**Hand-over note: visit to a rental firm for laser cells**

The customer hires out laser welding and cutting cells to job shops, for a few weeks at a time. They need a floor-mounted six-axis robot arm to carry the laser head. We would build 300 a year.

**Work**
- Payload 12 kg, with its centre of mass up to 60 mm ahead of the tool face and 50 mm off its axis.
- Reach 2,000 mm from the upright axis to the wrist centre.
- At least 300° of swing, and 90° between two stations in 1.5 s.
- Repeatability ±0.1 mm.

**Hire life**
- Each unit is craned on and off a truck about once a month. Their hoist allows 250 kg for the arm.
- Operators are new every time, and crashes happen. ISO 10218-1 applies: a main axis that runs away at full speed with the payload must be caught mechanically. Their mechanic wants to put it right on site.
- Units stand unplugged in store for three months, and must then start without being zeroed again.
- Spatter and grinding dust are everywhere, and loose cables get torn off.

**What it must fit**
- Their floor plates: four M16 threads on 300 x 370 mm.
- Their laser heads: ISO 9409-1-50-4-M6.
- Their cabinet: 220 V three-phase drives for 6.3 kW of motors in all. Its leads end in two size 16 B plugs, one for power and one for signals.
- A 12 mm gas hose that travels with the arm.

**Money**
The arm without its cabinet may cost us €15,000 to build.

**Our means**
We have the usual machine builder's shop: sheet metal, turning, welding, milling, grinding, gear cutting, plating and paint. Suppliers cover forgings, mouldings, extrusions, every kind of casting, rubber, electronics, bearings and drives.

## Design

**What 12 kg at two metres asks of each joint**

The payload weighs 118 N. Its centre lies 166 mm ahead of J5 and 50 mm to the side, so J5 and J4 must hold 118 × 0.173 = 20 N m, and J6 118 × 0.05 = 6 N m. With the arm level and straight, the payload puts 232 N m on J2 and 141 on J3. I estimate the lower arm at 26 kg, the elbow 24, the forearm 16 and the wrist 4. That brings J2 to about 830 N m and J3 to about 320.

For J1 the stretched arm has an inertia of about 155 kg m². At 240°/s² (4.19 rad/s²) it needs 650 N m, before friction and the motor's own rotor.

**Where the reach comes from, and where the motors sit**

J2 stands 210 mm in front of J1. The lower arm is 780 long, and the forearm's line runs 195 above J3 with J5 1,010 along it. Stretched, that is 210 + 780 + √(1010² + 195²) = 2,019 mm.

A parallel linkage could keep the J3 motor down at the shoulder. But that motor weighs 5.6 kg and costs J2 only 43 N m at the elbow, while a linkage adds bearings and blocks the backward swing. So it is a plain serial arm.

The wrist motors could sit behind the elbow and drive through nested shafts. I put both in the forearm's head instead. Together they weigh 2.6 kg and load J3 with 22 N m, and short belts replace the long shafts. No cable then has to cross J5 or J6.

**Six drives from 6.3 kW**

- J1 and J2 each have a 2 kW motor of the same type, 9.55 N m. J1 has a 22 to 74 gear pair and a hollow cycloidal reducer of 36.75, 123.6 in all, rated at 900 N m. J2 has a cycloidal reducer of 157: 9.55 × 157 = 1,499 N m before losses, rated at 1,150.
- J3 has 1.5 kW and a reducer of 121, which limits it to 412 N m.
- J4 has 400 W, a 28 to 40 belt and a hollow strain wave unit of 50, rated at 60 N m.
- J5 and J6 have 200 W each and strain wave units of 80, rated at 34 and 22 N m.

These are the joints' ratings, and none exceeds its reducer's own. Every rating exceeds the holding torque above. Every motor has a brake, so the arm stays put when the power fails.

J6 is driven through the middle of J5. A belt turns a cross shaft inside a hollow trunnion, and a mitre pair turns the corner. The trunnion also carries the wrist's near side in a bearing, opposite the J5 unit.

**Iron below, aluminium above**

At 300 a year a pattern for sand casting pays, and large die-casting tools don't. The base is cast iron and the turret ductile iron, because their weight sits low and they need to be stiff. Lower arm, elbow, forearm and wrist body are A356. In iron they would weigh 2.7 times as much at the same walls, against both the hoist's limit and J2. Sand casting asks for draft, 3 mm of stock on machined faces and openings for the cores.

The forearm tube is Ø105 outside and Ø92 inside at its slimmest. Taken as that tube over the 869 mm from root to tool face, 118 N bends it by 0.15 mm, which repeats from cycle to cycle.

The hood over the J1 motor is flame-retardant PC-ABS, moulded with one straight pull. Covers, brackets and plates are small castings, milled pieces and laser-cut sheet.

**Joints that hold by friction**

The lower arm sits on the J2 output with 21 M10 screws, 15 at 64 mm radius and 6 at 47. At 25 kN each and a friction of 0.15 they hold 4,600 N m, against a peak of 3,060. Six M12 at 37 mm and 48 kN hold 1,600 N m at J3, against 1,029. A pilot centres each of these outputs, and a diamond pin only sets its angle. O-rings keep reducer grease off the clamped faces.

**Crashes that end in a cheap part**

At J1 a soft steel pin on the turret meets a lug on the base at about 172°, just past the working ±170°. A hard pin would pass the blow to the reducer; this one bends. It comes out downwards after one set screw is loosened, with the turret in place. At J2 and J3 cast lugs meet screwed-on polyurethane buffers, 1° beyond the range. J4 has a steel block that meets a screw head.

**One closed way for the cables**

A motor on the J1 axis would be simpler, but would push the cables outside, where hirers tear them off. With the motor set 96 mm back, the harness rises through a steel tube on the axis, with a Ø37 sleeve in each end. In the turret it makes a free loop, which spreads J1's twist over about a metre. It passes J2 and J3 in 28 mm conduits, runs inside the lower arm between them, and goes through a Ø28 liner at J4. Two saddles on the lower arm hold the gas hose.

Two lithium cells in the base keep the encoders' turn counts. Diodes let one be changed at a time.

**Building it, and mending it on hire**

The arm is built upwards: J1 reducer and turret onto the base, then J1 motor, J2, lower arm, elbow, J4 and the finished forearm. The harness and covers come last. Each wrist belt is tightened by sliding its motor's plate. After a repair, Ø8 gauge pins reset J1 to J3, and marks reset J4 to J6. Three M12 threads in the turret take eye bolts for the crane.

**Check against the brief**

- Payload: the holding torques are met at every joint. At speed it is to be tested. I estimate 570 N m on the J4 bearing, of 580 allowed, and 2,440 on the J1 unit, of 2,450. The controller therefore holds J1, J2 and J3 to 240, 200 and 300°/s², and they share their top speeds when they move together. These limits must come down if the weighed links prove heavier.
- Reach: met, 2,019 mm.
- Swing: 340° as drawn. The J1 buffers may take 40° of it at most, so the 300° is to be checked once they are sized.
- 90° in 1.5 s: 1.23 s by calculation for J1 alone, at 144°/s and 240°/s²; to be tested.
- Repeatability: to be tested. The J1 gears have 0.2 mm of play at 74 mm radius. Through 36.75 to 1 that is ±0.08 mm at the stretched tool, so seams should be approached from one side. The reducers' lost motion comes on top and has to be added before release.
- Mass: 220 kg against 250, an estimate until the first arm is weighed.
- Runaway: not met yet at J1, and to be tested there and at J2 and J3. J1 carries about 490 J at full speed, and its rotor and gears some 80 more (0.0011 kg m² at 2,970 rpm and 0.007 at 880). The pin bends at 24.9³/6 × 225/39 = 14.8 kN and has some 15 mm before its pocket backs it, which takes only about 220 J. What the rest does to pin, lug and reducer is the open question. The base's lug therefore needs a polyurethane buffer on each flank, to take at least the other 350 J. Its size and the force it leaves on lug and reducer, with the drive still pushing, have to be worked out before the test, and it may use up to 20° of swing at each end, which the 300° allows.
- Mending on site: to be tested. The J1 pin comes out from below once the turret is swung clear of the base's rear box, but a badly bent one may jam in its hole. It therefore needs a thread in its lower end for a puller.
- Three months unplugged: met by calculation. Two cells of 2.4 Ah last 200 days at 1 mA, so they must be changed after each such spell: a second would leave only some 16 days for nights and truck rides.
- Spatter and dust: to be tested. Gaskets close the arm's covers. The strip along the hood's front edge would leave its rim open on the other three sides, so a sponge gasket runs on round them. Between its screw seats the rim stands 2 mm off the turret, which squeezes the 3 mm sponge by a third. A bare lid on the turret's cable box would leave a gap of 4 mm over the conduit, in its notch. The lid's rubber gasket therefore has a lip that fills the notch to within 0.5 mm of the conduit. The 2 mm seam under the turret and the arches where the conduits enter the lower arm are still open, and need seals.
- Cables: not met yet. The conduits at J2 and J3 lie outside, and so do the leads from the glands to the J2 and J3 motors, which can still be snagged. A sheet-steel guard at each of these two motors must cover its leads. Its shape and fixing have to be worked out, so that it clears the leads' bends and, as the arm folds, the other links. The conduits have to bend freely, so the customer should say whether their two loops may stay outside. The conduit at J3 limits the forearm's upward range to 165°.
- Floor plate, tool face and supply: met, with four Ø18 holes on 300 × 370 mm, four M6 on a 50 mm circle, and 6.3 kW of 220 V motors.
- Plugs: the two size 16 B sockets are there. The customer has yet to confirm that his plugs' inserts and pins match them, and that his drives read our encoders.
- Gas hose: not met yet. It is held on the lower arm only, and needs further clips from the base to there and on to the tool. Their places and the hose's free loops have to be worked out for the 340° of J1, the 215° of J2, the 251° of J3, the 340° of J4, the 240° of J5 and the 720° of J6, so that the folding arm can't pinch it and the turning tool can't wind it up.
- Craning: to be tested. Each M12 eye carries 240 kg at up to 45° (DIN 580), but the lifting pose and sling lengths that keep the arm upright have to be worked out. Two of the threads lie under the hood, so six screws come out before each lift.
- Service: changing the J4 belt means drawing the wrist cables back through the liner.
- Cost: not costed. The arm has to be priced against the €15,000 before release. Sand castings, shared motors, one motor plate used three times and one wrist cover used twice serve it.

I have yet to draw the J1 buffers, the guards, the seals, the pin's thread and the hose's further clips, so the model that follows is without them. I won't release it until they are in.

design.py (build123d, millimetres) builds the pieces and their assembly, and ends with product, the parts list, where each made piece names the folder of its shop programs. Its other words: bodies: what moves as one, the first standing still; joins: how the copies of a body hold; joints: a tree, each at 0 in the pose drawn; couples: gears, screws, belts and cables; cables: drawn only; order: each copy with the way it comes from, and how far; show: about six seconds of the product at work; stands: false if it is held, hung or bolted down; mounted: what a wall, door or bench holds; yearly: how many are made in a year; spec: the ratings, loads, sizes and flows of such a product; drives: what moves each axis; tools: tool points with their payload; unit: two parts of one bought reducer or screw. Part 1 of 5:

FILE: design.py
"""Six-axis industrial arm, 12 kg payload, 2000 mm reach."""

import math
from bisect import bisect
from functools import cache
from itertools import accumulate
from typing import NamedTuple

from build123d import *


# ---------------------------------------------------------------- axes and pose
SHOULDER_X, SHOULDER_Z = 210, 505  # J2 in front of J1 and above the floor
ARM_L = 780  # J2 to J3
ELBOW_UP = 195  # J3 to the forearm's line
FORE_L = 1010  # along the forearm to J5
TOOL_L = 106  # J5 to the tool face
LEAN, RISE = 30, 15  # lower arm back from upright, forearm above level

# Each link is drawn lying in its own XY plane, with +Z on the side of the lower arm.
SIDE = Location(Plane.XZ)
SHOULDER = Pos(SHOULDER_X, 0, SHOULDER_Z) * SIDE
ARM = SHOULDER * Rot(0, 0, 90 + LEAN)
ELBOW = ARM * Pos(ARM_L, 0, 0) * Rot(0, 0, RISE - 90 - LEAN)
FORE = ELBOW * Pos(0, ELBOW_UP, 0)
WRIST = FORE * Pos(FORE_L, 0, 0)

# ---------------------------------------------------------------- shop standards
STOCK = 3  # on the machined faces of castings
DRAFT = 2
EDGE_BREAK = 0.3  # on the castings' cut edges that a hand meets; it is in the programs and not drawn
PITCH = {3: 0.5, 4: 0.7, 5: 0.8, 6: 1, 8: 1.25, 10: 1.5, 12: 1.75}
TAP_DRILL = {3: 2.5, 4: 3.3, 5: 4.2, 6: 5, 8: 6.8, 10: 8.5, 12: 10.2}
GREASE_PLUG, DRAIN_PLUG, GLAND_THREAD = (8, 1, 8), (12, 1.5, 10), (16, 1.5)  # DIN 906: thread, pitch, length; cable glands
CLEAR = {3: 3.4, 4: 4.5, 5: 5.5, 6: 6.6, 8: 9, 10: 11, 12: 13, 16: 18}
HEAD = {3: (5.5, 2.5), 4: (7, 3), 5: (8.5, 4), 6: (10, 5), 8: (13, 6), 10: (16, 8), 12: (18, 10)}  # ISO 4762: across, key
SINK = {3: 6.5, 4: 8, 5: 10, 6: 11, 8: 15, 10: 17, 12: 19}  # counterbores
DRILL_POINT, JIG_DRILL_POINT = 140, 118
GASKET, GASKET_SET = 1, 0.85  # sheet, and as squeezed
FLOAT = 0.5  # end room of a floating bearing's outer ring
SLIP, TIGHT, PRESS = 0.02, 0.01, 0.02  # off a pilot; on a small bearing's ground journal (k5); onto a large one's (m5)
# Mastering: in the pose as drawn, a gauge pin enters at J1, J2 and J3, and the marks of J4, J5 and J6 stand in line. The pin's tip is relieved, so that it bears only in the way the joint turns.
GAUGE_PIN, MARK = 8, (3, 1.5)  # H7; a mark's diameter and depth
DOWN = (Align.CENTER, Align.CENTER, Align.MAX)


class Seat(NamedTuple):
    """A milled face, pocket or bore. The floor's origin is its middle, and its z points out of the metal."""

    name: str
    floor: Plane
    size: float | tuple  # diameter, or (length, width, corner radius)
    depth: float
    cored: float = 0  # diameter of the hole that is there before
    lead: float = 0  # lead-in chamfer of a fit


class Holes(NamedTuple):
    """Holes in a face whose z points out of the metal. kind: "drill", "tap" or "ream", with " through" if they come out, or " to the floor" if they are reamed all the way."""

    name: str
    face: Plane
    at: list
    d: float
    depth: float
    kind: str = "drill through"
    sink: tuple = ()  # counterbore: diameter, and the height over the face from which it starts
    fine: float = 0  # pitch of a thread that isn't coarse
    point: float = DRILL_POINT

    @property
    def pitch(self):
        return self.fine or PITCH[self.d]


def grease_ports(name, face, at, wall, sink=()):
    return Holes(name, face, at, GREASE_PLUG[0], wall, "tap through", sink, GREASE_PLUG[1])


def zero_mark(face):
    return Holes("zero mark", face, [(0, 0)], *MARK, "drill")


def dowel_seat(name, face, at, size):
    """H7, bored in the set-up of the pilot beside it."""
    depth = size[1] / 2 + 0.5
    return Seat(name, Plane(Location(face) * Pos(*at, -depth)), size[0], depth, lead=0.5)


def gland_holes(name, face, at, wall):
    return Holes(name, face, at, GLAND_THREAD[0], wall, "tap through", fine=GLAND_THREAD[1])


class Round(NamedTuple):
    """A turned piece along z: where it starts, and its steps (diameter, end) outside and inside."""

    start: float
    outside: list
    inside: list = []
    edge: float = 0.5  # lead-in and edge break
    bell: float = 0  # radius of a bell mouth at the end of the bore


def polar(r, angle, centre=(0, 0)):
    return centre[0] + r * math.cos(math.radians(angle)), centre[1] + r * math.sin(math.radians(angle))


def ring(d, count, first=0, centre=(0, 0)):
    return [polar(d / 2, first + 360 * k / count, centre) for k in range(count)]


def grid(dx, dy, centre=(0, 0)):
    return [(centre[0] + a * dx / 2, centre[1] + b * dy / 2) for a, b in ((1, 1), (-1, 1), (-1, -1), (1, -1))]


def top(z, x=0, y=0):
    """A face that looks along +Z."""
    return Plane((x, y, z))


def under(z, x=0, y=0):
    """A face that looks along -Z; its y runs against Y."""
    return Plane((x, y, z), (1, 0, 0), (0, 0, -1))


def front(x, y=0, z=0):
    """A face that looks along +X; its x is Y and its y is Z."""
    return Plane((x, y, z), (0, 1, 0), (1, 0, 0))


def back(x, y=0, z=0):
    """A face that looks along -X; its x is Y and its y runs against Z."""
    return Plane((x, y, z), (0, 1, 0), (-1, 0, 0))


def above(y, x=0, z=0):
    """A face that looks along +Y; its x is X."""
    return Plane((x, y, z), (1, 0, 0), (0, 1, 0))


def below(y, x=0, z=0):
    """A face that looks along -Y; its x is X."""
    return Plane((x, y, z), (1, 0, 0), (0, -1, 0))


def side(out, x=0, height=0):
    """A face of the turret that looks to the arm's side; its x is X and its y is Z."""
    return Plane((x, -out, height), (1, 0, 0), (0, -1, 0))


def far_side(out, x=0, height=0):
    """A face of the turret that looks away from the arm; its x is X and its y runs against Z."""
    return Plane((x, out, height), (1, 0, 0), (0, 1, 0))


def on(place, points):
    return [tuple((place * Pos(x, y)).position)[:2] for x, y in points]


def flipped(points):
    return [(x, -y) for x, y in points]


def turned(profile, at=Plane.XY):
    """The solid of a half section [(radius, z), ...] about the plane's z."""
    points = [p for p, q in zip(profile, [profile[-1], *profile]) if p != q]
    return at * Solid.revolve(Face(Wire.make_polygon([(r, 0, z) for r, z in points])), 360, Axis.Z)


def plug(d, z0, z1, at=Plane.XY, draft=DRAFT):
    """A round boss or core, d across at z0, that narrows toward z1."""
    return turned([(0, z0), (d / 2, z0), (d / 2 - abs(z1 - z0) * math.tan(math.radians(draft)), z1), (0, z1)], at)


def hull(circles, z=0, inset=0):
    """The outline round circles (x, y, r) that follow each other against the clock."""
    ways = []
    for (x, y, r), (u, v, s) in zip(circles, [*circles[1:], circles[0]]):
        ways.append(math.degrees(math.atan2(v - y, u - x) - math.acos((r - s) / math.hypot(u - x, v - y))))
    arcs = [[(*polar(r - inset, a + (b - a) % 360 * t, (x, y)), z) for t in (0, 0.5, 1)] for (x, y, r), a, b in zip(circles, [ways[-1], *ways], ways)]
    return Wire([edge for arc, after in zip(arcs, [*arcs[1:], arcs[0]]) for edge in (Edge.make_three_point_arc(*arc), Edge.make_line(arc[2], after[0]))])


def corners(length, width, r, centre=(0, 0)):
    return [(x, y, r) for x, y in dict.fromkeys(grid(length - 2 * r, width - 2 * r, centre))]


def prism(circles, z0, z1, at=Plane.XY, draft=DRAFT, inset=0):
    """A boss or core with the outline of the circles at z0, that narrows toward z1."""
    if not draft:
        return at * Solid.extrude(Face(hull(circles, z0, inset)), (0, 0, z1 - z0))
    return at * Solid.make_loft([hull(circles, z0, inset), hull(circles, z1, inset + abs(z1 - z0) * math.tan(math.radians(draft)))], ruled=True)


def flare(circles, z, r, at=Plane.XY):
    """The blend of radius r at the foot of a boss that stands on z, and its root under that face."""
    levels = [(z + r * (1 - math.cos(a)) - 0.5, r * (math.sin(a) - 1) + 0.3) for a in map(math.radians, (15, 45, 75))]
    return [at * Solid.make_loft([hull(circles, *level) for level in levels]), prism(circles, levels[0][0], z - r, at, -DRAFT, levels[0][1])]


def dome(circles, levels):
    """A crowned cover through the outlines at levels (height, inset, how far the first circle falls back)."""
    return Solid.make_loft([hull([(circles[0][0] - fall, *circles[0][1:]), *circles[1:]], z, inset) for z, inset, fall in levels])


def stepped(start, steps, edge=0.5, bore=False):
    """A lathe contour [(radius, z), ...] from steps (diameter, end), with its outside corners broken."""
    out, sign = [], -1 if bore else 1
    sizes = [-math.inf, *(sign * d / 2 for d, _ in steps), -math.inf]
    for k, (d, end) in enumerate(steps):
        first, last = (min(edge, max(sizes[k + 1] - other, 0) / 2, (end - start) / 3) for other in (sizes[k], sizes[k + 2]))
        out += [(d / 2 - sign * first, start), (d / 2, start + first)][not first:] + [(d / 2, end - last), (d / 2 - sign * last, end)][:2 if last else 1]
        start = end
    return out


def contours(piece):
    outer = stepped(piece.start, piece.outside, piece.edge)
    inner = stepped(piece.start, piece.inside, piece.edge, True) if piece.inside else [(0, outer[0][1]), (0, outer[-1][1])]
    if piece.bell:
        d, end = piece.inside[-1]
        inner[-2:] = [(d / 2, end - piece.bell), (d / 2 + piece.bell, end)]
    return outer, inner


def half_section(piece):
    """The sketch of a turned piece, in the XZ plane."""
    outer, inner = contours(piece)
    points = [*outer, *inner[::-1]]
    outline = Wire.make_polygon([(r, 0, z) for (r, z), before in zip(points, [None, *points]) if (r, z) != before])
    if piece.bell:
        throat, mouth = (Vector(r, 0, z) for r, z in inner[-2:])
        outline = Wire([Edge.make_tangent_arc(throat, (0, 0, 1), mouth), *(edge for edge in outline.edges() if (edge.center() - (throat + mouth) / 2).length > 0.01)])
    return Face(outline)


def hoop(inner, outer, z0, z1):
    return turned([(inner / 2, z0), (outer / 2, z0), (outer / 2, z1), (inner / 2, z1)])


def drilled(holes):
    """Drill diameter and depth of the full diameter."""
    through = holes.kind.endswith("through")
    if holes.kind.startswith("tap"):
        return holes.d - holes.fine if holes.fine else TAP_DRILL[holes.d], holes.depth + (0.5 if through else 2 * holes.pitch)
    if holes.kind.startswith("ream"):
        return holes.d - 0.2, holes.depth + (0.5 if through else 1.5)
    return holes.d, holes.depth + 0.5 * through


def cutters(feature):
    """The solids that a seat or a set of holes takes away."""
    if isinstance(feature, Seat):
        if isinstance(feature.size, tuple):
            return [feature.floor * prism(corners(*feature.size), 0, feature.depth, draft=0)]
        r, h, c = feature.size / 2, feature.depth, feature.lead
        return [turned([(0, 0), (r, 0), (r, h - c), (r + c, h), (0, h)], feature.floor)]
    r, (pilot, deep) = feature.d / 2, drilled(feature)
    tip = deep + pilot / 2 / math.tan(math.radians(feature.point / 2))
    mouth = [(0, feature.sink[1]), (feature.sink[0] / 2, feature.sink[1]), (feature.sink[0] / 2, 0)] if feature.sink else [(0, 0)]
    if feature.kind.endswith(("through", "floor")) or pilot == feature.d:
        end = [(r, -deep), (0, -tip)]
    else:
        end = [(r, -feature.depth), (pilot / 2, -feature.depth), (pilot / 2, -deep), (0, -tip)]
    one = turned([*mouth, (r, 0), *end])
    return [feature.face * Pos(x, y) * one for x, y in feature.at]


def machine(*features):
    """Cuts the seats and holes from the part that is being built."""
    add([solid for feature in features for solid in cutters(feature)], mode=Mode.SUBTRACT)


def tapped(*features):
    """The threads among the features, as the product lists them."""
    return [thread(f.face, f.d, f.depth, pitch=f.pitch, at=p) for f in features if isinstance(f, Holes) and f.kind.startswith("tap") for p in f.at]


def thread(face, d, depth, male=False, pitch=None, at=(0, 0)):
    return {"male": male, "d": d, "pitch": pitch or PITCH[d], "from": xyz(face.from_local_coords((*at, 0))), "to": xyz(face.from_local_coords((*at, -depth)))}


def xyz(vector):
    return [round(v, 4) + 0.0 for v in vector]


# ---------------------------------------------------------------- lofted bodies
def section(x, y0, y1, z0, z1, n, mid, slope):
    """The outline across X at x: y0 to y1 wide at height mid, z0 to z1 high. n: 2 an ellipse, 6 nearly square; (above, below). Both halves lean in from mid by slope."""
    y, half, edges = (y0 + y1) / 2, (y1 - y0) / 2, []
    for high, power in zip((z1 - mid, z0 - mid), n):
        lean = min(slope * abs(high), 0.6 * half)
        turns = [k * math.pi / 400 for k in range(401)]
        rise = [abs(math.sin(t)) ** (2 / power) if 0 < k < 400 else 0 for k, t in enumerate(turns)]
        fine = [complex(y + (half - lean * r) * math.copysign(abs(math.cos(t)) ** (2 / power), math.cos(t)), mid + high * r) for t, r in zip(turns, rise)]
        run = [0, *accumulate(abs(b - a) for a, b in zip(fine, fine[1:]))]
        spots = [(bisect(run, s := run[-1] * k / 12) - 1, s) for k in range(1, 12)]
        points = [fine[0], *(fine[i] + (fine[i + 1] - fine[i]) * ((s - run[i]) / (run[i + 1] - run[i])) for i, s in spots), fine[-1]]
        ways = [Vector(0, -lean, way * high).normalized() * (run[-1] / 12) for way in (1, -1)]
        edges.append(Edge.make_spline([(x, p.real, p.imag) for p in points], ways, parameters=list(range(13)), scale=False))
    return Wire(edges)


def barrel(row, radius):
    """Rows that close an end as if the row were turned about z; radius is negative at the start."""
    x, y0, y1, z0, z1, n, mid = row
    y, out = (y0 + y1) / 2, []
    for wide in (0.97, 0.93, 0.87, 0.8, 0.7, 0.6, 0.5, 0.4, 0.3, 0.2, 0.12):
        t = math.sqrt(1 - wide * wide)
        above, below = ((1 - t**p) ** (1 / p) for p in (n if isinstance(n, tuple) else (n, n)))
        out.append((x + radius * t, y + (y0 - y) * wide, y + (y1 - y) * wide, mid + (z0 - mid) * below, mid + (z1 - mid) * above, n, mid))
    return sorted(out)


def even(rows, count):
    """Rows at even steps, on curves that pass through the given ones and never overshoot them."""
    flat = [(*r[:5], *(r[5] if isinstance(r[5], tuple) else (r[5], r[5])), r[6]) for r in rows]
    steps = [math.hypot(b[0] - a[0], max(abs(v - u) for u, v in zip(a[1:5], b[1:5]))) for a, b in zip(flat, flat[1:])]
    rates = [[(v - u) / h for u, v in zip(a, b)] for a, b, h in zip(flat, flat[1:], steps)]
    slopes = [rates[0], *([2 * p * q / (p + q) if p * q > 0 else 0 for p, q in zip(a, b)] for a, b in zip(rates, rates[1:])), rates[-1]]
    out = []
    for i in range(count):
        s, k = i * sum(steps) / (count - 1), 0
        while k < len(steps) - 1 and s > steps[k]:
            s, k = s - steps[k], k + 1
        t, h = s / steps[k], steps[k]
        r = [(1 + 2 * t) * (1 - t) ** 2 * a + t * (1 - t) ** 2 * h * p + t * t * (3 - 2 * t) * b + t * t * (t - 1) * h * q for a, b, p, q in zip(flat[k], flat[k + 1], slopes[k], slopes[k + 1])]
        out.append((*r[:5], (r[5], r[6]), r[7]))
    return out


def body(rows, count=30, draft=1.5, at=Plane.XY):
    """A smooth solid along X through rows (x, y0, y1, z0, z1, n, mid)."""
    rows = even(rows, count)
    near = [(rows[max(k - 1, 0)], rows[min(k + 1, count - 1)]) for k in range(count)]
    steep = [min(math.hypot(1, max(abs(b[1] - a[1]), abs(b[2] - a[2])) / (b[0] - a[0])), 4) for a, b in near]
    return Solid.make_loft([at * section(*r, math.tan(math.radians(draft)) * s) for r, s in zip(rows, steep)])


def upright(rows):
    """Rows (height, x0, x1, z0, z1, n) for a body that rises along Y and parts at z = 0; it is lofted on RISING."""
    return [(h, -x1, -x0, z0, z1, n, 0) for h, x0, x1, z0, z1, n in rows]


RISING = Plane((0, 0, 0), (0, 1, 0), (0, 0, 1))


def inside(rows, wall):
    """The rows of the room within a wall."""
    def slope(k, i):
        a, b = rows[max(k - 1, 0)], rows[min(k + 1, len(rows) - 1)]
        return (b[i] - a[i]) / (b[0] - a[0])
    return [(r[0], *(r[i] + wall * math.hypot(1, slope(k, i)) * (1 if i % 2 else -1) for i in range(1, 5)), *r[5:]) for k, r in enumerate(rows)]


# ---------------------------------------------------------------- sizes of the bought drives
class Motor(NamedTuple):
    """AC servo motor with brake and encoder. The flange's face is z = 0 and the shaft points to +z."""

    name: str
    frame: float
    flange: float
    pilot: tuple  # diameter, height
    circle: float
    screw: int
    shaft: tuple  # diameter, length
    key: tuple  # width, height, length, depth in the shaft
    ends: tuple  # behind the flange: end of the stator, of the brake, of the encoder
    cap: float  # encoder's diameter
    socket: int  # thread of its two sockets: M23 or M12
    grams: tuple  # stator, rotor, brake, encoder


class Cycloid(NamedTuple):
    """Two-stage cycloidal reducer. The case's flange seats on z = 0 and the output looks to +z."""

    name: str
    ratio: float
    flange: tuple  # diameter, thickness
    circle: float
    screws: tuple  # count, thread
    spigot: tuple  # diameter, depth
    output: tuple  # diameter, height
    bore: float
    grams: tuple  # case, carrier, input


class Wave(NamedTuple):
    """Hollow strain wave unit with crossed roller bearing. The flange seats on z = 0 and the output looks to +z."""

    name: str
    ratio: int
    flange: tuple  # diameter, thickness
    circle: float
    screw: int
    spigot: tuple  # diameter, depth
    output: tuple  # diameter, height
    output_screws: tuple  # circle, count, thread
    shaft: tuple  # bore, diameter at the output, length
    input: tuple  # diameter, circle, thread
    grams: tuple  # housing, output, input


LARGE_SOCKET, SMALL_SOCKET = 23, 12
WAVE_SPIGOT, WAVE_PILOT = 4, 3  # the strain wave outputs stand proud of their housings (h7); depth of the pilots on them
BIG_MOTOR = Motor("AC servo motor 130 flange, 2 kW, 9.55 N m, up to 3000 rpm, 220 V 10 A, with 24 V brake and 23 bit absolute encoder", 130, 12, (110, 6), 145, 8, (22, 45), (6, 6, 28, 3.5), (104, 138, 174), 70, LARGE_SOCKET, (4900, 1900, 1300, 300))
MID_MOTOR = Motor("AC servo motor 100 flange, 1.5 kW, 4.77 N m, 220 V 8 A, with 24 V brake and 23 bit absolute encoder", 100, 10, (95, 6), 115, 8, (19, 45), (6, 6, 25, 3.5), (112, 146, 182), 70, LARGE_SOCKET, (3300, 1100, 900, 300))
ROLL_MOTOR = Motor("AC servo motor 60 flange, 400 W, 1.27 N m, 220 V 2.8 A, with 24 V brake and 23 bit absolute encoder", 60, 7, (50, 3), 70, 5, (14, 30), (5, 5, 16, 3), (78, 108, 133), 44, SMALL_SOCKET, (900, 330, 400, 70))
WRIST_MOTOR = Motor("AC servo motor 60 flange, 200 W, 0.64 N m, 220 V 1.6 A, with 24 V brake and 23 bit absolute encoder", 60, 7, (50, 3), 70, 5, (14, 30), (5, 5, 16, 3), (58, 88, 113), 44, SMALL_SOCKET, (600, 230, 400, 70))
J1_UNIT = Cycloid("cycloidal reducer, hollow, size 100, 36.75 to 1, 980 N m", 36.75, (250, 22), 230, (12, 10), (205, 24), (176, 48), 70, (8200, 10300, 1000))
J2_UNIT = Cycloid("cycloidal reducer, size 125, 157 to 1, 1225 N m", 157, (221, 22), 202, (16, 10), (182, 22), (158, 46), 36, (5600, 7400, 260))
J3_UNIT = Cycloid("cycloidal reducer, size 42, 121 to 1, 412 N m", 121, (160, 20), 145, (16, 6), (130, 14), (112, 50), 30, (2600, 3400, 240))
J4_UNIT = Wave("strain wave reducer, hollow unit 32, 50 to 1, 76 N m, bore 36, output spigot 97 x 4", 50, (147, 11), 132, 5, (115, 32.5), (97, 25), (72, 12, 5), (36, 44, 65.5), (54, 45, 4), (3060, 900, 400))
J5_UNIT = Wave("strain wave reducer, hollow unit 20, 80 to 1, 34 N m, bore 21, output spigot 62 x 4", 80, (95, 8), 84, 3, (74, 25.5), (62, 22), (46, 8, 4), (21, 26, 54.5), (34, 27.5, 3), (938, 276, 120))
J6_UNIT = Wave("strain wave reducer, hollow unit 17, 80 to 1, 22 N m, bore 19, output spigot 54 x 4", 80, (84, 7), 74, 3, (64, 28.5), (54, 20), (40, 12, 3), (19, 24, 56.5), (32, 25.5, 3), (680, 200, 120))
J1_OUTPUT_SCREWS = ring(144, 12, 15)
J2_OUTPUT_SCREWS = [polar(r, group + a) for group in (0, 120, 240) for r, angles in ((64, (-32, -16, 0, 16, 32)), (47, (-22, 22))) for a in angles]
J3_OUTPUT_SCREWS = [polar(37, group + a) for group in (0, 180) for a in (-31, 0, 31)]
# Each output is centred by its pilot and clocked by one diamond dowel. Its round shank is pressed into the casting; the two lands of its head bear in the carrier's H7 hole, only in the way the joint turns.
# The J1 dowel is too thick for the carrier's other holes.
J1_DOWEL_AT, J2_DOWEL_AT, J3_DOWEL_AT, DOWEL, J1_DOWEL = polar(72, 270), polar(69, 48), polar(42, 56), (10, 30), (10, 20)
DIAMOND = (0.05, 2.5, 1.5)  # off the head's diameter, width of its lands, relief on each side: the carrier's hole may lie 0.09 nearer to the axis or further out
PILOT_PLAY = 0.04  # round the h7 outputs
J3_SCREW_SINK = 4  # in the carrier's back

J1_CASE_SCREWS = ring(J1_UNIT.circle, J1_UNIT.screws[0], 15)
J2_CASE_SCREWS = ring(J2_UNIT.circle, J2_UNIT.screws[0], 11.25)
J3_CASE_SCREWS = ring(J3_UNIT.circle, J3_UNIT.screws[0], 11.25)
J1_INPUT = (104, 9, 86, 60)  # flange of the hollow input: diameter, height, screw circle, pilot
TUBE_SCREWS = ring(84, 4, 45)
GREASE_PORT = polar(49, 180)
J1_OUTLET, J1_OUTLET_D, OUTLET_RING = (0, 72), 8, 12  # where the old grease leaves the J1 carrier, and the bore of the O-ring round it
CORD, GROOVE = 2.5, (3.4, 2)  # O-rings; their grooves' width and depth
MOTOR_COLLAR = 8  # the shaft's shoulder over the flange
J2_CRANKS, J3_CRANKS = (ring(88, 3, 60), 64), (ring(72, 2, 90), 48)  # places and diameter of the crank gears
J2_RINGS = [(0, 0, 42), *((x, y, 32) for x, y in J2_CRANKS[0])]  # O-rings in the outputs' faces: place, bore; they keep the grease off the faces that the screws clamp
J3_RINGS = [(0, 0, 102), (0, 0, 34), *((x, y, 21) for x, y in J3_CRANKS[0])]
WAVE_INPUT_THREAD = 4.5  # depth
BELT_PITCH, BELT_W, BELT_BACK, BELT_LAND = 5, 9, 1.17, 0.57  # HTD 5M
BELT_TOOTH = [(0.58, 1.9), (1.07, 1.6), (1.4, 0.97), (1.5, 0)]
PULLEY_TEETH, J4_PULLEY_TEETH = 28, 40
PULLEY_GROOVE = (2.16, 1.6, 7, 0.48)  # HTD 5M: depth, root radius, the flanks' angle, tip radius
PULLEY = (30, 8, 48, 1.5, 11)  # hub's diameter and length, flanges' diameter and thickness, face
BELT_Z = PULLEY[1] + PULLEY[3] + PULLEY[4] / 2  # middle of the belt over the pulley's hub
MITRE_MODULE, MITRE_TEETH, MITRE_FACE, MITRE_HUB, MITRE_BORE = 1.5, 20, 6, 24, 10
MITRE_ENDS = (10, 28)  # from the point where the axes cross
MITRE_KEY, MITRE_KEY_Z = (3, 3, 10, 1.8), 18
BACKLASH, MITRE_BACKLASH = 0.1, 0.15  # off the teeth of each gear; the J1 pair runs free with its centres 0.27 too close, and leaves 0.08 each way at the tool
CRANK_GEAR, INPUT_GEAR = (2, 10), 23  # the crank gears' faces behind the carrier; the input gear's diameter
END_THREAD = 22  # depth in the large motors' shafts
SOCKET_L = {LARGE_SOCKET: (12, 10), SMALL_SOCKET: (6, 4)}  # length of a motor's socket, and how far its plug screws on
CAP_FLAT = 15  # the small motors' sockets stand on two flats
PLUG_L, ANGLE_PLUG = 30, (9, 22, 14)  # straight plug; height, length and diameter of the angled plug's outlet

# ---------------------------------------------------------------- base
DRUM_R, SEAM_Z, SEAM_GAP = 187, 200, 2
FOOT, FOOT_Z, BASE_PARTING = 392, (7, 26), 14
ANCHORS, LOBE_R, LOBE_BLEND = grid(300, 370), 27, 14  # four M16
PAD_GAPS = (204, 280)  # between the corner pads, along X and along Y
BOX_END, BOX_HALF, BOX_NECK, BOX_TOP = -290, 150, 127, 150
BOX_TAPER = (-227, -170)
BOX_SINK, BOX_WALL = 33, 9  # the sockets stand sunk in the box
DECK = (44, 62)
RIBS, RIB_W, RIB_FOOT = (30, 90, 150, 210, 270, 330), 14, 18  # under the deck: angles, width, lower edge; the cables pass between two of them
FLOOR_FLANGE, RIB_BLEND = (150, 22), 20  # the flange under the ribs' ends: inside radius, top; their blend into it
J1_DRAIN_Z = 49  # the old grease runs out over the rib on the far side
NECK_BLEND, LUG_BLEND = 16, 6
J1_SEAT = 60  # the J1 carrier stands here
PILOT = 4  # depth of the cycloidal reducers' output pilots
DECK_HOLE, DRAINS = 104, ring(264, 8, 22.5)
LUG_X, LUG_W = (-212, -176), 30  # J1 stop, and rough zero mark
J1_GAUGE_Z = 190  # the gauge pin goes through the far side of the drum into the turret
PLATE_FACE = back(BOX_END + BOX_SINK, 0, (BASE_PARTING + BOX_TOP) / 2)
PLATE_SIZE, PLATE_WINDOW = (274, 114), (246, 90)
PLATE_SCREWS = [*grid(260, 102), *ring(102, 2, 90)]
FLOOR_PLATE, FLOOR_PLATE_Z, FLOOR_SCREWS = (332, 2), 10, ring(316, 6)  # closes the cable way from below
BOX_FLOOR = BASE_PARTING + BOX_WALL
LARGE_CLIP_D, WELL_CLIP_D, SMALL_CLIP_D = 21, 18, 15  # each is a little smaller than its bundle, which its lining grips
P_CLIPS = {LARGE_CLIP_D: 21, WELL_CLIP_D: 18.5, SMALL_CLIP_D: 16}  # bundle: from its middle to the screw, which leaves room for a spanner
BASE_CLIPS = [(Pos(-203, -60, BOX_FLOOR) * Rot(0, 0, 180), LARGE_CLIP_D), (Pos(-203, 60, BOX_FLOOR), SMALL_CLIP_D)]
BASE_EARTH, EARTH_BOSS = Location(back(-186, -72, 102)) * Rot(0, 0, 150), 16  # on the drum, inside the box; its face is milled bare

BASE_DRAINS = Holes("drains", top(DECK[1]), DRAINS, 8, DECK[1] - DECK[0])
BASE_UNDER_CUTS = [
    *(Seat("foot pad", under(0, x, y - math.copysign(9, y)), (106, 84, 10), STOCK) for x, y in ANCHORS),
    Seat("locating face", under(FOOT_Z[1] + 8, FOOT / 2 + 11), (24, 70, 10), FOOT_Z[1] + 8),
    Seat("floor plate recess", under(FLOOR_PLATE_Z), FLOOR_PLATE[0] + 2, FLOOR_PLATE_Z - FOOT_Z[0], 296),
    Holes("carrier screws", under(DECK[0] + 2), J1_OUTPUT_SCREWS, CLEAR[10], J1_SEAT - DECK[0] + 6, sink=(20, 3)),
]
BASE_TOP_CUTS = [
    Seat("rim", top(SEAM_Z - SEAM_GAP / 2), 440, STOCK, 344),
    Seat("carrier boss", top(J1_SEAT + PILOT), 204, STOCK, DECK_HOLE),
    Seat("carrier pilot", top(J1_SEAT), J1_UNIT.output[0] + PILOT_PLAY, PILOT, DECK_HOLE, 1),
    Seat("outlet O-ring", top(J1_SEAT - GROOVE[1], *J1_OUTLET), OUTLET_RING + 2 * CORD, GROOVE[1]),
    dowel_seat("carrier dowel", top(J1_SEAT), J1_DOWEL_AT, J1_DOWEL),
]
ANCHOR_HOLES = Holes("anchor holes", top(FOOT_Z[1] - 2), ANCHORS, CLEAR[16], FOOT_Z[1] - 2, sink=(36, 3))
CONNECTOR_SEAT = Seat("connector face", PLATE_FACE, (PLATE_SIZE[0] + 4, PLATE_SIZE[1] + 4, 6), BOX_SINK, PLATE_WINDOW[1])
BASE_EARTH_SEAT = Seat("earth seat", Plane(BASE_EARTH), EARTH_BOSS + 4, STOCK)
J1_DRAIN = Holes("J1 drain plug", far_side(DRUM_R + 3, 0, J1_DRAIN_Z), [(0, 0)], DRAIN_PLUG[0], DRAIN_PLUG[2] + 4, "tap", fine=DRAIN_PLUG[1])
BASE_JIG_HOLES = [
    Holes("J1 drain", J1_DRAIN.face, [(0, 0)], DRAIN_PLUG[0] - DRAIN_PLUG[1], DRUM_R + 8 - J1_OUTLET[1], "drill"),
    J1_DRAIN,
    Holes("J1 outlet", top(J1_SEAT), [J1_OUTLET], J1_OUTLET_D, J1_SEAT - J1_DRAIN_Z, "drill"),
    Holes("connector plate screws", PLATE_FACE, PLATE_SCREWS, 5, 10, "tap"),
    Holes("floor plate screws", under(FLOOR_PLATE_Z), FLOOR_SCREWS, 5, 12, "tap through"),
    Holes("studs", under(BASE_PARTING), flipped([on(at, [(0, P_CLIPS[d])])[0] for at, d in BASE_CLIPS]), 5, BOX_WALL, "tap through"),
    Holes("earth screw", Plane(BASE_EARTH), [(0, 0)], 5, 12, "tap"),
    Holes("J1 gauge pin", far_side(DRUM_R, 0, J1_GAUGE_Z), [(0, 0)], GAUGE_PIN, 9.5, "ream through"),
]


def box_outline(z, inset):
    """The rear box seen from above: full width, a taper, and the neck into the drum."""
    half = [(BOX_END + inset, BOX_HALF), (BOX_TAPER[0], BOX_HALF), (BOX_TAPER[1], BOX_NECK), (-100, BOX_NECK)]
    plain = Face(Wire.make_polygon([(x, inset - y, z) for x, y in half] + [(x, y - inset, z) for x, y in half[::-1]]))
    return plain.fillet_2d(3, plain.vertices()).outer_wire()


def foot_outline(z):
    """The foot plate, with its lobes blended in; it narrows away from the parting."""
    inset = abs(z - BASE_PARTING) * math.tan(math.radians(DRAFT))
    with BuildSketch() as foot:
        RectangleRounded(FOOT - 2 * inset, FOOT - 2 * inset, 44 - inset)
        with Locations(*ANCHORS):
            Circle(LOBE_R - inset)
        fillet([v for v in foot.vertices() if any(math.dist((v.X, v.Y), at) < LOBE_R + 1 for at in ANCHORS)], LOBE_BLEND + inset)
    return Pos(0, 0, z) * foot.face().outer_wire()


def drum_blend(way, r, *levels):
    """Fills the corner between the drum and a flank behind it. levels: height, the drum's radius, the flank's Y."""
    def outline(z, drum, flank):
        centre = Vector(-math.sqrt((drum + r) ** 2 - (flank + r) ** 2), way * (flank + r))
        ways = Vector(0, -way), -centre.normalized()
        a, mid, b = (centre + v.normalized() * r + (0, 0, z) for v in (ways[0], ways[0] + ways[1], ways[1]))
        within = a + (r - 2, -3 * way, 0), b + ways[1] * 3
        return Wire([Edge.make_three_point_arc(a, mid, b), Edge.make_line(b, within[1]), Edge.make_line(*within[::-1]), Edge.make_line(within[0], a)])
    return Solid.make_loft([outline(*level) for level in levels], ruled=True)


def rib(angle):
    """It runs unbroken from the deck's hole to the drum, and its foot is blended into the floor flange."""
    flange_r, flange_top = FLOOR_FLANGE
    with BuildPart() as web:
        with BuildSketch(Plane.XZ):
            Polygon((DECK_HOLE / 2 + 2, DECK[0] + 1), (84, RIB_FOOT), (DRUM_R - 6, RIB_FOOT), (DRUM_R - 6, DECK[0] + 1), align=None)
        extrude(amount=RIB_W / 2, both=True)
        with BuildSketch(Plane.XY.offset(RIB_FOOT)) as foot:
            with Locations((flange_r + 1, 0)):
                Rectangle(2 * RIB_BLEND, RIB_W, align=(Align.MAX, Align.CENTER))
                Rectangle(2, RIB_W + 2 * RIB_BLEND + 2, align=(Align.MIN, Align.CENTER))
            fillet(foot.vertices().sort_by_distance((flange_r, 0))[:2], RIB_BLEND)
        extrude(amount=flange_top - RIB_FOOT)
    return Rot(0, 0, angle) * web.part


@cache
def base_outside():
    rim, fall = SEAM_Z - SEAM_GAP / 2 + STOCK, math.tan(math.radians(1))
    with BuildPart() as base:
        for z in (FOOT_Z[1], -STOCK):
            add(Solid.make_loft([foot_outline(BASE_PARTING), foot_outline(z)], ruled=True))
        for size in ((PAD_GAPS[0], 2 * FOOT), (2 * FOOT, PAD_GAPS[1])):
            add(prism(corners(*size, 5), FOOT_Z[0], -STOCK - 1, draft=-10), mode=Mode.SUBTRACT)
        add(Solid.make_loft([box_outline(BASE_PARTING, 0), box_outline(BOX_TOP, (BOX_TOP - BASE_PARTING) * fall)], ruled=True))
        lug = corners(LUG_X[1] - LUG_X[0], LUG_W, 5, (sum(LUG_X) / 2, 0))
        add([prism(lug, BOX_TOP - 5, rim, draft=1), *flare(lug, BOX_TOP, LUG_BLEND + 2)])
        for way in (1, -1):
            add(drum_blend(way, NECK_BLEND, (FOOT_Z[1] - 2, DRUM_R + 2, BOX_NECK - 0.7), (BOX_TOP - 1, DRUM_R, BOX_NECK - 2.9)))
            add(drum_blend(way, LUG_BLEND, (BOX_TOP - 1, DRUM_R + 0.2, LUG_W / 2 - 0.3), (rim, DRUM_R - 0.7, LUG_W / 2 - 1.3)))
        with BuildSketch(Plane.XZ) as drum:
            Polygon((0, BASE_PARTING), (DRUM_R + 8, BASE_PARTING), (DRUM_R + 7.8, FOOT_Z[1] + 0.5), (DRUM_R + 2.5, FOOT_Z[1] + 2), (DRUM_R - 0.4, rim), (0, rim), align=None)
            fillet(drum.vertices().sort_by_distance((DRUM_R, FOOT_Z[1]))[0], 4)
        revolve(axis=Axis.Z)
        with BuildSketch(Plane.XZ) as well:  # for the J1 reducer
            boss = J1_SEAT + PILOT + STOCK
            Polygon((0, boss), (96, boss), (99, DECK[1]), (DRUM_R - 12, DECK[1]), (DRUM_R - 9, rim), (0, rim), align=None)
            fillet(well.vertices().group_by(Axis.Y)[0], 4)
        revolve(axis=Axis.Z, mode=Mode.SUBTRACT)
    return base.part


@cache
def base_room():
    """The cable way under the deck and the inside of the box."""
    flange_r, flange_top = FLOOR_FLANGE
    with BuildPart() as room:
        with BuildSketch(Plane.XZ) as cellar:
            Polygon((0, -20), (flange_r - 1, -20), (flange_r, BASE_PARTING), (flange_r, flange_top), (178, flange_top), (178, DECK[0]), (DECK_HOLE / 2, DECK[0]), (DECK_HOLE / 2, DECK[1] + 9), (DECK_HOLE / 2 - 1, 90), (0, 90), align=None)
            fillet(cellar.vertices().group_by(Axis.X)[-1], 6)
        revolve(axis=Axis.Z)
        with BuildPart() as box:
            extrude(Face(box_outline(BASE_PARTING + BOX_WALL, BOX_WALL + 1)), BOX_TOP - BASE_PARTING - 2 * BOX_WALL, dir=(0, 0, 1))
            split(bisect_by=PLATE_FACE.offset(-16), keep=Keep.BOTTOM)
            add([plug(2 * DRUM_R + 2, DECK[0], SEAM_Z, draft=0), plug(EARTH_BOSS, STOCK, -20, Plane(BASE_EARTH), 0)], mode=Mode.SUBTRACT)
        add([rib(angle) for angle in RIBS], mode=Mode.SUBTRACT)
        add(prism(corners(*PLATE_WINDOW, 8), -20, STOCK + 1, PLATE_FACE, 0))
        add(prism(corners(*PLATE_SIZE, 6), STOCK, BOX_SINK + 5, PLATE_FACE, 0))
    return room.part


def make_base():
    with BuildPart() as base:
        add(base_outside())
        add(base_room(), mode=Mode.SUBTRACT)
        machine(BASE_DRAINS, *BASE_UNDER_CUTS, *BASE_TOP_CUTS, CONNECTOR_SEAT, BASE_EARTH_SEAT, ANCHOR_HOLES, *BASE_JIG_HOLES)
    return base.part


# ---------------------------------------------------------------- turret and hood
TURRET_Z, TURRET_WALL, SKIRT_R = SEAM_Z + SEAM_GAP / 2, 9, 175  # the skirt turns inside the drum
BOWL_ROWS = upright([(h, x0, x1, -half, half, n) for h, x0, x1, half, n in (
    (TURRET_Z, -187, 187, 187, 2), (218, -189, 201, 187, 2), (235, -193, 218, 181, 2.1), (255, -197, 236, 168, 2.4), (275, -199, 249, 163, 2.6), (298, -200, 253, 161, 2.6),
    (325, -192, 234, 160, 2.6), (350, -173, 210, 157, 2.6), (371, -137, 190, 147, 2.6), (386, -93, 163, 127, 2.6), (395, -45, 132, 96, 2.6), (399, 5, 92, 46, 2.6))])
HOOD_WALL, HOOD_FRONT, HOOD_GAP, HOOD_TILT, HOOD_Z = 3.5, 80, 2, 7.5, 330
HOOD_RIM = Plane(Pos(0, 0, HOOD_Z) * Rot(0, -HOOD_TILT, 0))
HOOD_SCREWS = [(x, way * y) for x, y in ((66, 150), (-54, 149), (-174, 66)) for way in (1, -1)]
J1_CASE_Z = J1_SEAT + J1_UNIT.output[1]
J1_MOTOR_Z, GEAR_ROOF, HUB_R = 190, 166, 130
J1_MODULE, J1_PINION_TEETH, J1_GEAR_TEETH = 2, 22, 74
J1_MOTOR_X = -J1_MODULE * (J1_PINION_TEETH + J1_GEAR_TEETH) / 2
J1_BEARING, J1_SEAL = (60, 78, 10), (50, 72, 8)
J1_SEAL_Z = GEAR_ROOF + J1_BEARING[2] + FLOAT + J1_SEAL[2]
CHEEK_R, CHEEK_SWEEP = 121, (470, -6, -33)  # boss; radius of the front edge and its angles
ARM_SEAT = 112  # from the middle plane to the J2 and J3 outputs
J2_CASE_Z, MOTOR_BACK = ARM_SEAT - J2_UNIT.output[1], 28  # the J2 and J3 motors' flanges on the far side
CHEEK_LUGS, CHEEK_LUG, CHEEK_LUG_R = (193, 287), (34, 31), 130  # J2 stops: angles, length and width, radius
CHEEK_LUG_FOOT = [(CHEEK_R - 9, -25, 4), (CHEEK_R + 14, -10, 4), (CHEEK_R + 14, 10, 4), (CHEEK_R - 9, 25, 4)]  # blends the rear lug into the cheek, and backs the front one inside it
LUG_END = ARM_SEAT - 1  # the stops of J2 and J3 reach up to the arm
J2_GAUGE = polar(130, 20)  # where the gauge pin enters the arm
J2_EAR = on(Pos(SHOULDER_X, SHOULDER_Z) * Rot(0, 0, 90 + LEAN), [(0.84 * J2_GAUGE[0], 0.84 * J2_GAUGE[1]), J2_GAUGE])
EYE_BOLTS, EYE_Z, EYE_BOSS = [(5, 136), (5, -136)], 334, 32  # M12 threads inside the hood's rim, with a third on the cheek, for the DIN 580 eyes of a three-legged sling
NECK_WALL, NECK_RIB_FOOT = 11, 60  # the cheek's side walls run on down to the hub, and end on the floor at this X
BEAD, BEAD_IN, BEAD_TOP, BEAD_R = 14, 129, 372, 24  # round the hood's opening: thickness, inner edge at the sides and under the crown, radius in the corners
STOP_PIN_D, STOP_PIN_X, STOP_PIN_END = 25, 204.5, 174
STOP_PIN_ROOT, STOP_PIN_GRIP, STOP_POCKET = 238, 45, (34, 56, 10)  # where it leaves its hole, the hole's depth, and its room to bend
STOP_SCREW_Z, STOP_GROOVE = 270, (22, 9)  # a set screw holds it by a groove: diameter, width
STOP_SCREW_X, STOP_FLAT = 242, (14, 22, 5)  # its hole starts on a flat that is milled into the sloping nose from below
MARK_TOP = 226
LID = [(-133, 232, 6), (-16, 238, 12), (-14, 254, 10), (-44, 304, 6), (-133, 304, 6)]
LID_OUT, LID_T = 205, 2
LID_MOUTH = [(-115, 248, 8), (-36, 248, 8), (-56, 288, 8), (-115, 288, 8)]  # the cable box's opening
BOX_SWELL = [(160, 80, 20), (182, 8, 17), (201, -18, 12)]  # runs forward from the cable box into the bowl: from the middle plane, its nose and the nose's radius
LID_SCREWS = [(-132, 233), (-15, 239), (-45, 303), (-132, 303)]
CONDUIT_D = 28
CONDUIT_MOUTH = Pos(-27, 279) * Rot(0, 0, 25)  # in the slanted wall of the cable box
CONDUIT_OUT = 187
RING_GROOVE = (-8, -2)  # the flanks of the groove for the conduit's ring, along the conduit
NOTCH = [(0, 0, CONDUIT_D / 2 + 0.5), (-30, 0, CONDUIT_D / 2 + 2)]  # across the conduit
LID_LIP = (0, 3.5, 13)  # the lid gasket's lip in the notch: its ends along the conduit, and its depth
J2_GLANDS, J2_GLAND_OUT, GLAND_WALL = [(108, 290), (141, 290)], 187, 10  # the glands' bosses are cored out from behind
J1_GREASE = [(-10, 76), (-10, -56)]  # inlet and vent; the outlet is in the base, beyond the reducer
WELL_CLIP = Pos(-24, -92, J1_MOTOR_Z - STOCK) * Rot(0, 0, 180)  # holds the arm's cables
MOTOR_BOSS = 24  # metal behind the J2 and J3 motors' screws, whose holes stay out of the grease

J1_MOTOR_HOLES = Holes("J1 motor screws", top(J1_MOTOR_Z, J1_MOTOR_X), ring(BIG_MOTOR.circle, 4, 45), 8, 15, "tap")
J2_MOTOR_HOLES = Holes("J2 motor screws", far_side(MOTOR_BACK, SHOULDER_X, SHOULDER_Z), ring(BIG_MOTOR.circle, 4, 45), 8, 15, "tap")
J2_GREASE_PORTS = grease_ports("J2 grease ports", far_side(MOTOR_BACK - STOCK, SHOULDER_X, SHOULDER_Z), ring(158, 4), 18)  # drain, vent and two for the level
TURRET_DRAINS = Holes("drains", top(J1_MOTOR_Z - STOCK), [polar(137, angle) for angle in (61, 135, 225, 299)], 8, 13)
TURRET_UNDER_CUTS = [
    Seat("case face", under(J1_CASE_Z), 2 * HUB_R + 16, STOCK + 2, J1_UNIT.spigot[0] - 2 * STOCK),
    Seat("case bore", under(J1_CASE_Z + J1_UNIT.spigot[1] + 1), J1_UNIT.spigot[0], J1_UNIT.spigot[1] + 1, J1_UNIT.spigot[0] - 2 * STOCK, 1),
    Seat("bearing seat", under(J1_SEAL_Z - J1_SEAL[2]), J1_BEARING[1], J1_BEARING[2] + FLOAT, 56, 0.5),
    Seat("seal seat", under(J1_SEAL_Z), J1_SEAL[1], J1_SEAL[2], 56, 0.5),
    Seat("datum bore", under(J1_MOTOR_Z + STOCK), 60, J1_MOTOR_Z + STOCK - J1_SEAL_Z, 56, 0.3),  # the motor's pilot is placed from it
    Holes("case screws", under(J1_CASE_Z), J1_CASE_SCREWS, 10, 16, "tap"),
    Seat("stop pin pocket", under(STOP_PIN_ROOT, STOP_PIN_X + 1), STOP_POCKET, STOP_PIN_ROOT - TURRET_Z),
    Holes("stop pin", under(STOP_PIN_ROOT, STOP_PIN_X), [(0, 0)], STOP_PIN_D, STOP_PIN_GRIP, "drill"),
    Seat("stop screw flat", under(STOP_SCREW_Z + 6, STOP_SCREW_X + STOP_FLAT[0] / 2), STOP_FLAT, 15),
]
TURRET_WELL_CUTS = [
    Seat("J1 motor face", top(J1_MOTOR_Z, J1_MOTOR_X), (132, 132, 27), STOCK),
    Seat("J1 motor pilot", top(J1_MOTOR_Z - 7, J1_MOTOR_X), BIG_MOTOR.pilot[0], 7, 0, 0.5),
    Seat("pinion pocket", top(J1_CASE_Z + 23.5, J1_MOTOR_X), 56, J1_MOTOR_Z - 7 - J1_CASE_Z - 23.5),
    J1_MOTOR_HOLES,
    grease_ports("J1 grease ports", top(J1_MOTOR_Z - 4), J1_GREASE, J1_MOTOR_Z - 4 - GEAR_ROOF, (14, 3)),
    Holes("eye bolts", top(EYE_Z), EYE_BOLTS, 12, 22, "tap", (EYE_BOSS + 2, STOCK)),
]
TURRET_NEAR_CUTS = [
    Seat("J2 case face", side(J2_CASE_Z, SHOULDER_X, SHOULDER_Z), 225, STOCK, J2_UNIT.spigot[0] - 2 * STOCK),
    Seat("J2 case bore", side(J2_CASE_Z - J2_UNIT.spigot[1] - 1, SHOULDER_X, SHOULDER_Z), J2_UNIT.spigot[0], J2_UNIT.spigot[1] + 1, J2_UNIT.spigot[0] - 2 * STOCK, 1),
    Holes("J2 case screws", side(J2_CASE_Z, SHOULDER_X, SHOULDER_Z), J2_CASE_SCREWS, 10, 21, "tap"),
]
LID_FACE = Seat("lid face", side(LID_OUT, -71, 268), (150, 96, 1), STOCK)
TURRET_FAR_CUTS = [
    Seat("J2 motor face", far_side(MOTOR_BACK, SHOULDER_X, SHOULDER_Z), (142, 142, 5), STOCK, BIG_MOTOR.pilot[0] - 40),
    Seat("J2 motor pilot", far_side(MOTOR_BACK - 18, SHOULDER_X, SHOULDER_Z), BIG_MOTOR.pilot[0], 18, BIG_MOTOR.pilot[0] - 2 * STOCK, 0.5),
]
TURRET_JIG_HOLES = [
    J2_MOTOR_HOLES,
    J2_GREASE_PORTS,
    Holes("lid screws", side(LID_OUT), LID_SCREWS, 5, 11, "tap"),
    Holes("hood screws", HOOD_RIM, HOOD_SCREWS, 5, 12, "tap"),
    Holes("clip screw", Plane(WELL_CLIP), [(0, P_CLIPS[WELL_CLIP_D])], 5, 10, "tap"),
    Holes("gauge pin", side(J2_CASE_Z), J2_EAR[1:], GAUGE_PIN, J2_CASE_Z, "ream through"),
    Holes("J1 gauge pin", far_side(SKIRT_R, 0, J1_GAUGE_Z), [(0, 0)], GAUGE_PIN, 7, "ream to the floor"),
    Holes("stop pin screw", front(STOP_SCREW_X, 0, STOP_SCREW_Z), [(0, 0)], 8, STOP_SCREW_X - STOP_PIN_X - STOP_PIN_D / 2 + 1, "tap through"),
    Holes("eye bolt", top(SHOULDER_Z + CHEEK_R, SHOULDER_X, -12), [(0, 0)], 12, 21, "tap"),
    gland_holes("J2 glands", far_side(J2_GLAND_OUT), flipped(J2_GLANDS), GLAND_WALL),
]

def cheek_outline(out, inset):
    r, (sweep, first, last), hub = CHEEK_R - inset, CHEEK_SWEEP, (SHOULDER_X, SHOULDER_Z)
    centre = polar(CHEEK_R - sweep, first, hub)
    boss = [(*polar(r, a, hub), out) for a in (first, 90, 180)]
    edge = [(*polar(sweep - inset, a, centre), out) for a in (last, (first + last) / 2, first)]
    foot = [boss[2], (SHOULDER_X - r, 250 + inset, out), (205 - inset, 250 + inset, out), edge[0]]
    return Wire([Edge.make_three_point_arc(*boss), *(Edge.make_line(a, b) for a, b in zip(foot, foot[1:])), Edge.make_three_point_arc(*edge)])


def bowl(wall=0):
    rows = inside(even(BOWL_ROWS, 24), wall) if wall else BOWL_ROWS
    if wall:  # the crown is nearly level: its wall is taken off the height
        rows = [r for r in rows if r[0] < 380] + [(r[0] - wall, r[1] + wall, r[2] - wall, r[3] + wall, r[4] - wall, *r[5:]) for r in BOWL_ROWS[-2:]]
    return body(rows, 26, 0, Plane(SIDE * Location(RISING)))


def hood_zone(gap=0):
    """All that lies over the hood's rim and behind its front edge."""
    slope = math.tan(math.radians(HOOD_TILT))
    outline = [(-215, HOOD_Z - 215 * slope), (HOOD_FRONT - gap, HOOD_Z + (HOOD_FRONT - gap) * slope), (HOOD_FRONT - gap - 4, 412), (-215, 412)]
    return Solid.extrude(Face(Wire.make_polygon([(x, -175, z) for x, z in outline])), (0, 350, 0))


@cache
def turret_outside():
    near, far, hub = J2_CASE_Z - STOCK, STOCK - MOTOR_BACK, side(0, SHOULDER_X, SHOULDER_Z)
    with BuildPart() as cheek:
        add(Solid.make_loft([cheek_outline(far, 2), cheek_outline(0, 0), cheek_outline(near, 2)], ruled=True))
        fillet(cheek.edges().group_by(Axis.Z)[0] + cheek.edges().group_by(Axis.Z)[-1], 6)
    with BuildPart() as turret:
        add(bowl())
        add(turned([(SKIRT_R, TURRET_Z), (199, TURRET_Z), (199, TURRET_Z + 2.5)]), mode=Mode.SUBTRACT)  # draft under the bowl's rim
        add(SIDE * cheek.part)
        add(turned([(0, J1_CASE_Z - STOCK), (HUB_R, J1_CASE_Z - STOCK), (HUB_R, 140), (118, 150), (118, 167), (128, 173), (168, 178), (SKIRT_R, 184), (SKIRT_R, TURRET_Z + 4), (0, TURRET_Z + 4)]))
        add(turned([(0, 122), (40, 122), (44, 160), (68, 168), (68, TURRET_Z + 2), (0, TURRET_Z + 2)], top(0, J1_MOTOR_X)))  # round the pinion
        add(plug(221, near - 5, J2_CASE_Z + STOCK, hub))
        add(prism(corners(136, 136, 12), far + 5, -MOTOR_BACK - STOCK, hub))
        for angle in CHEEK_LUGS:
            at = Plane(Location(hub) * Rot(0, 0, angle))
            add(prism(corners(*CHEEK_LUG, 5, (CHEEK_LUG_R, 0)), 0, LUG_END, at, 1))
            add(prism(CHEEK_LUG_FOOT, 0, near - 1, at, 1))
        add(prism([(x, z, 11) for x, z in J2_EAR], 0, J2_CASE_Z, side(0), 1.5))
        for way in (1, -1):
            add(prism(corners(26, 20, 5, (J1_MOTOR_X - 51, 175)), 0, way * 62, side(0)))  # under the motor's rear screws
            add(prism([(LUG_X[0] + 4, TURRET_Z + 4, 4), (LUG_X[1] - 4, TURRET_Z + 5, 4), (LUG_X[1] - 4, MARK_TOP, 4), (LUG_X[0] + 4, MARK_TOP - 10, 4)], 0, way * LUG_W / 2, side(0)))
        add(prism(LID, 100, LID_OUT + STOCK, side(0), 1.5, -3))
        add(Solid.make_loft([side(0) * hull([(-40, 246, 16), (x, 246, r)], out) for out, x, r in BOX_SWELL]))
        add(prism([(x, z, 21) for x, z in flipped(J2_GLANDS)], 110, J2_GLAND_OUT, far_side(0)))
    return turret.part


def neck_ribs():
    """They carry the cheek's side walls down to the hub."""
    floor = J1_MOTOR_Z - STOCK
    with BuildPart() as ribs:
        for face in (STOCK - MOTOR_BACK, J2_CASE_Z - STOCK - NECK_WALL):
            with BuildSketch(side(face)) as outline:
                Polygon((30, floor - 8), (SHOULDER_X + 60, floor - 8), (SHOULDER_X + 60, 400), (HOOD_FRONT + 1, 400), (HOOD_FRONT + 1, HOOD_Z), (NECK_RIB_FOOT, floor - 1), (30, floor - 1), align=None)
                fillet(outline.vertices().sort_by_distance((NECK_RIB_FOOT, floor))[0], 24)
            extrude(amount=NECK_WALL)
    return ribs.solids()


def hood_bead():
    """An arch in front of the opening's front edge, and a ledge under each rim with an eye bolt's boss."""
    with BuildPart() as bead:
        with BuildSketch(front(HOOD_FRONT - 6, 0, HOOD_Z)):
            Rectangle(2 * DRUM_R, 80, align=(Align.CENTER, Align.MIN))
            RectangleRounded(2 * BEAD_IN, 2 * (BEAD_TOP - HOOD_Z), 36, mode=Mode.SUBTRACT)
        extrude(amount=BEAD + 6)
        for way in (1, -1):
            ledge = [(-60, way * 165, 5), (EYE_BOLTS[0][0], way * (BEAD_IN + 10), 10), (HOOD_FRONT + BEAD - 4, way * (BEAD_IN + 6), 6), (HOOD_FRONT + BEAD - 4, way * 165, 6)]
            add(prism(ledge[::way], 2, -BEAD, HOOD_RIM, 0))
        add([prism([(x, y, EYE_BOSS / 2 + 1), (x, 1.2 * y, EYE_BOSS / 2 + 3)], EYE_Z + STOCK, EYE_Z - 34, draft=0) for x, y in EYE_BOLTS])
    return bead.part


def bead_corners():
    """Under the hood, they round the corners between the arch and the ledges."""
    with BuildPart() as gussets:
        for out in (BEAD_IN + 1, -BEAD_IN - 1 - TURRET_WALL):
            with BuildSketch(Plane(Location(HOOD_RIM) * Location(side(out, HOOD_FRONT + 1)))):
                with Locations((2, -2)):
                    Rectangle(BEAD_R + 2, BEAD_R + 2, align=(Align.MAX, Align.MIN))
                with Locations((-BEAD_R, BEAD_R)):
                    Circle(BEAD_R, mode=Mode.SUBTRACT)
            extrude(amount=TURRET_WALL)
    return gussets.solids()


def stop_pin_boss():
    """Behind the pin's pocket and round its hole."""
    wall = TURRET_WALL
    return [prism(corners(STOP_POCKET[0] + 2 * wall, STOP_POCKET[1] + 2 * wall, STOP_POCKET[2] + wall, (STOP_PIN_X + 1, 0)), TURRET_Z, STOP_PIN_ROOT + wall, draft=0),
            prism([(STOP_PIN_X, 0, STOP_PIN_D / 2 + 11), (256, 0, 16)], STOP_PIN_ROOT - 4, STOP_PIN_ROOT + STOP_PIN_GRIP + wall + 2, draft=0)]


@cache
def turret_room():
    """The well under the hood with the cable box, and the neck of the cheek."""
    floor = J1_MOTOR_Z - STOCK
    with BuildPart() as room:
        add(bowl(TURRET_WALL))
        split(bisect_by=top(TURRET_Z + 12))
        add(turned([(0, floor), (158, floor), (166, floor + 8), (166, TURRET_Z + 6), (172, TURRET_Z + 13), (0, TURRET_Z + 13)]))
        add(prism(corners(135, 135, 28), floor + 1, 230, top(0, J1_MOTOR_X), 0))
        add(prism(corners(128, 128, 26), floor - 1, J1_MOTOR_Z + STOCK, top(0, J1_MOTOR_X), 0), mode=Mode.SUBTRACT)
        add(neck_ribs(), mode=Mode.SUBTRACT)
        with BuildPart():
            extrude(SIDE * Face(cheek_outline(STOCK - MOTOR_BACK + NECK_WALL, NECK_WALL)), J2_CASE_Z + MOTOR_BACK - 2 * (STOCK + NECK_WALL), dir=(0, -1, 0))
            add(plug(2 * CHEEK_R - 16, -40, 80, side(0, SHOULDER_X, SHOULDER_Z), 0), mode=Mode.SUBTRACT)
            add(prism(CHEEK_LUG_FOOT, 38, J2_CASE_Z, Plane(SHOULDER * Rot(0, 0, CHEEK_LUGS[1])), -30), mode=Mode.SUBTRACT)
        for solid in (hood_bead(), *stop_pin_boss(), plug(24, SKIRT_R - 20, SKIRT_R, far_side(0, 0, J1_GAUGE_Z), 0)):
            add(solid, mode=Mode.SUBTRACT)
        add([plug(22, 1, -28, Plane(Location(HOOD_RIM) * Pos(x, y)), 0) for x, y in HOOD_SCREWS], mode=Mode.SUBTRACT)
        add(prism(LID_MOUTH, 110, LID_OUT + 25, side(0), 0.5))
        add(prism([(x, z, 13) for x, z in flipped(J2_GLANDS)], 110, J2_GLAND_OUT - GLAND_WALL, far_side(0), 0))
        add(hood_zone())
        add([*bead_corners(), *(plug(EYE_BOSS, EYE_Z + STOCK, EYE_Z - BEAD, top(0, x, y), 0) for x, y in EYE_BOLTS)], mode=Mode.SUBTRACT)
    return room.part


def conduit_notch():
    """The conduit lies in this notch of the cable box; the lid closes the notch, and a ring in the notch's groove holds the conduit against pull and push."""
    at = Plane(SIDE * CONDUIT_MOUTH * Pos(0, 0, CONDUIT_OUT) * Rot(0, 90, 0))
    r = CONDUIT_RING[1] / 2
    flank = hull([(-r, 0, r + 1), (-r - 30, 0, r + 2.5)])
    with BuildPart() as notch:
        add(prism(NOTCH, -35, 25, at, 0))
        add(at * Solid.make_loft([Pos(r, 0, z) * Rot(0, lean, 0) * flank for z, lean in zip(RING_GROOVE, (-DRAFT, DRAFT))], ruled=True))
    return notch.part


def gear_room():
    """The J1 gear chamber."""
    r = J1_UNIT.spigot[0] / 2 - STOCK
    return turned([(0, J1_CASE_Z - 30), (r, J1_CASE_Z - 30), (r, GEAR_ROOF - 14), (r - 12, GEAR_ROOF), (28, GEAR_ROOF), (28, J1_MOTOR_Z + 6), (0, J1_MOTOR_Z + 6)])


def shoulder_room():
    """The J2 grease chamber."""
    r, pilot = J2_UNIT.spigot[0] / 2 - STOCK, BIG_MOTOR.pilot[0] / 2 - STOCK
    with BuildPart() as room:
        add(turned([(0, -55), (pilot - 1, -55), (pilot, -MOTOR_BACK - STOCK), (pilot, 16 - MOTOR_BACK), (r - 8, 16 - MOTOR_BACK), (r, -3), (r, J2_CASE_Z + STOCK), (r - 1, 95), (0, 95)], side(0, SHOULDER_X, SHOULDER_Z)))
        add([plug(22, -MOTOR_BACK, MOTOR_BOSS - MOTOR_BACK, side(0, SHOULDER_X + x, SHOULDER_Z + z), 0) for x, z in J2_MOTOR_HOLES.at], mode=Mode.SUBTRACT)
    return room.part


STOP_PIN = Round(STOP_PIN_END, [(STOP_PIN_D - 0.1, STOP_PIN_ROOT + STOP_PIN_GRIP)], edge=1)
STOP_GROOVE_Z = STOP_SCREW_Z - STOP_GROOVE[1] / 2, STOP_SCREW_Z + STOP_GROOVE[1] / 2


def make_stop_pin():
    with BuildPart() as pin:
        revolve(half_section(STOP_PIN), Axis.Z)
        add(hoop(STOP_GROOVE[0], STOP_PIN_D, *STOP_GROOVE_Z), mode=Mode.SUBTRACT)
    return pin.part
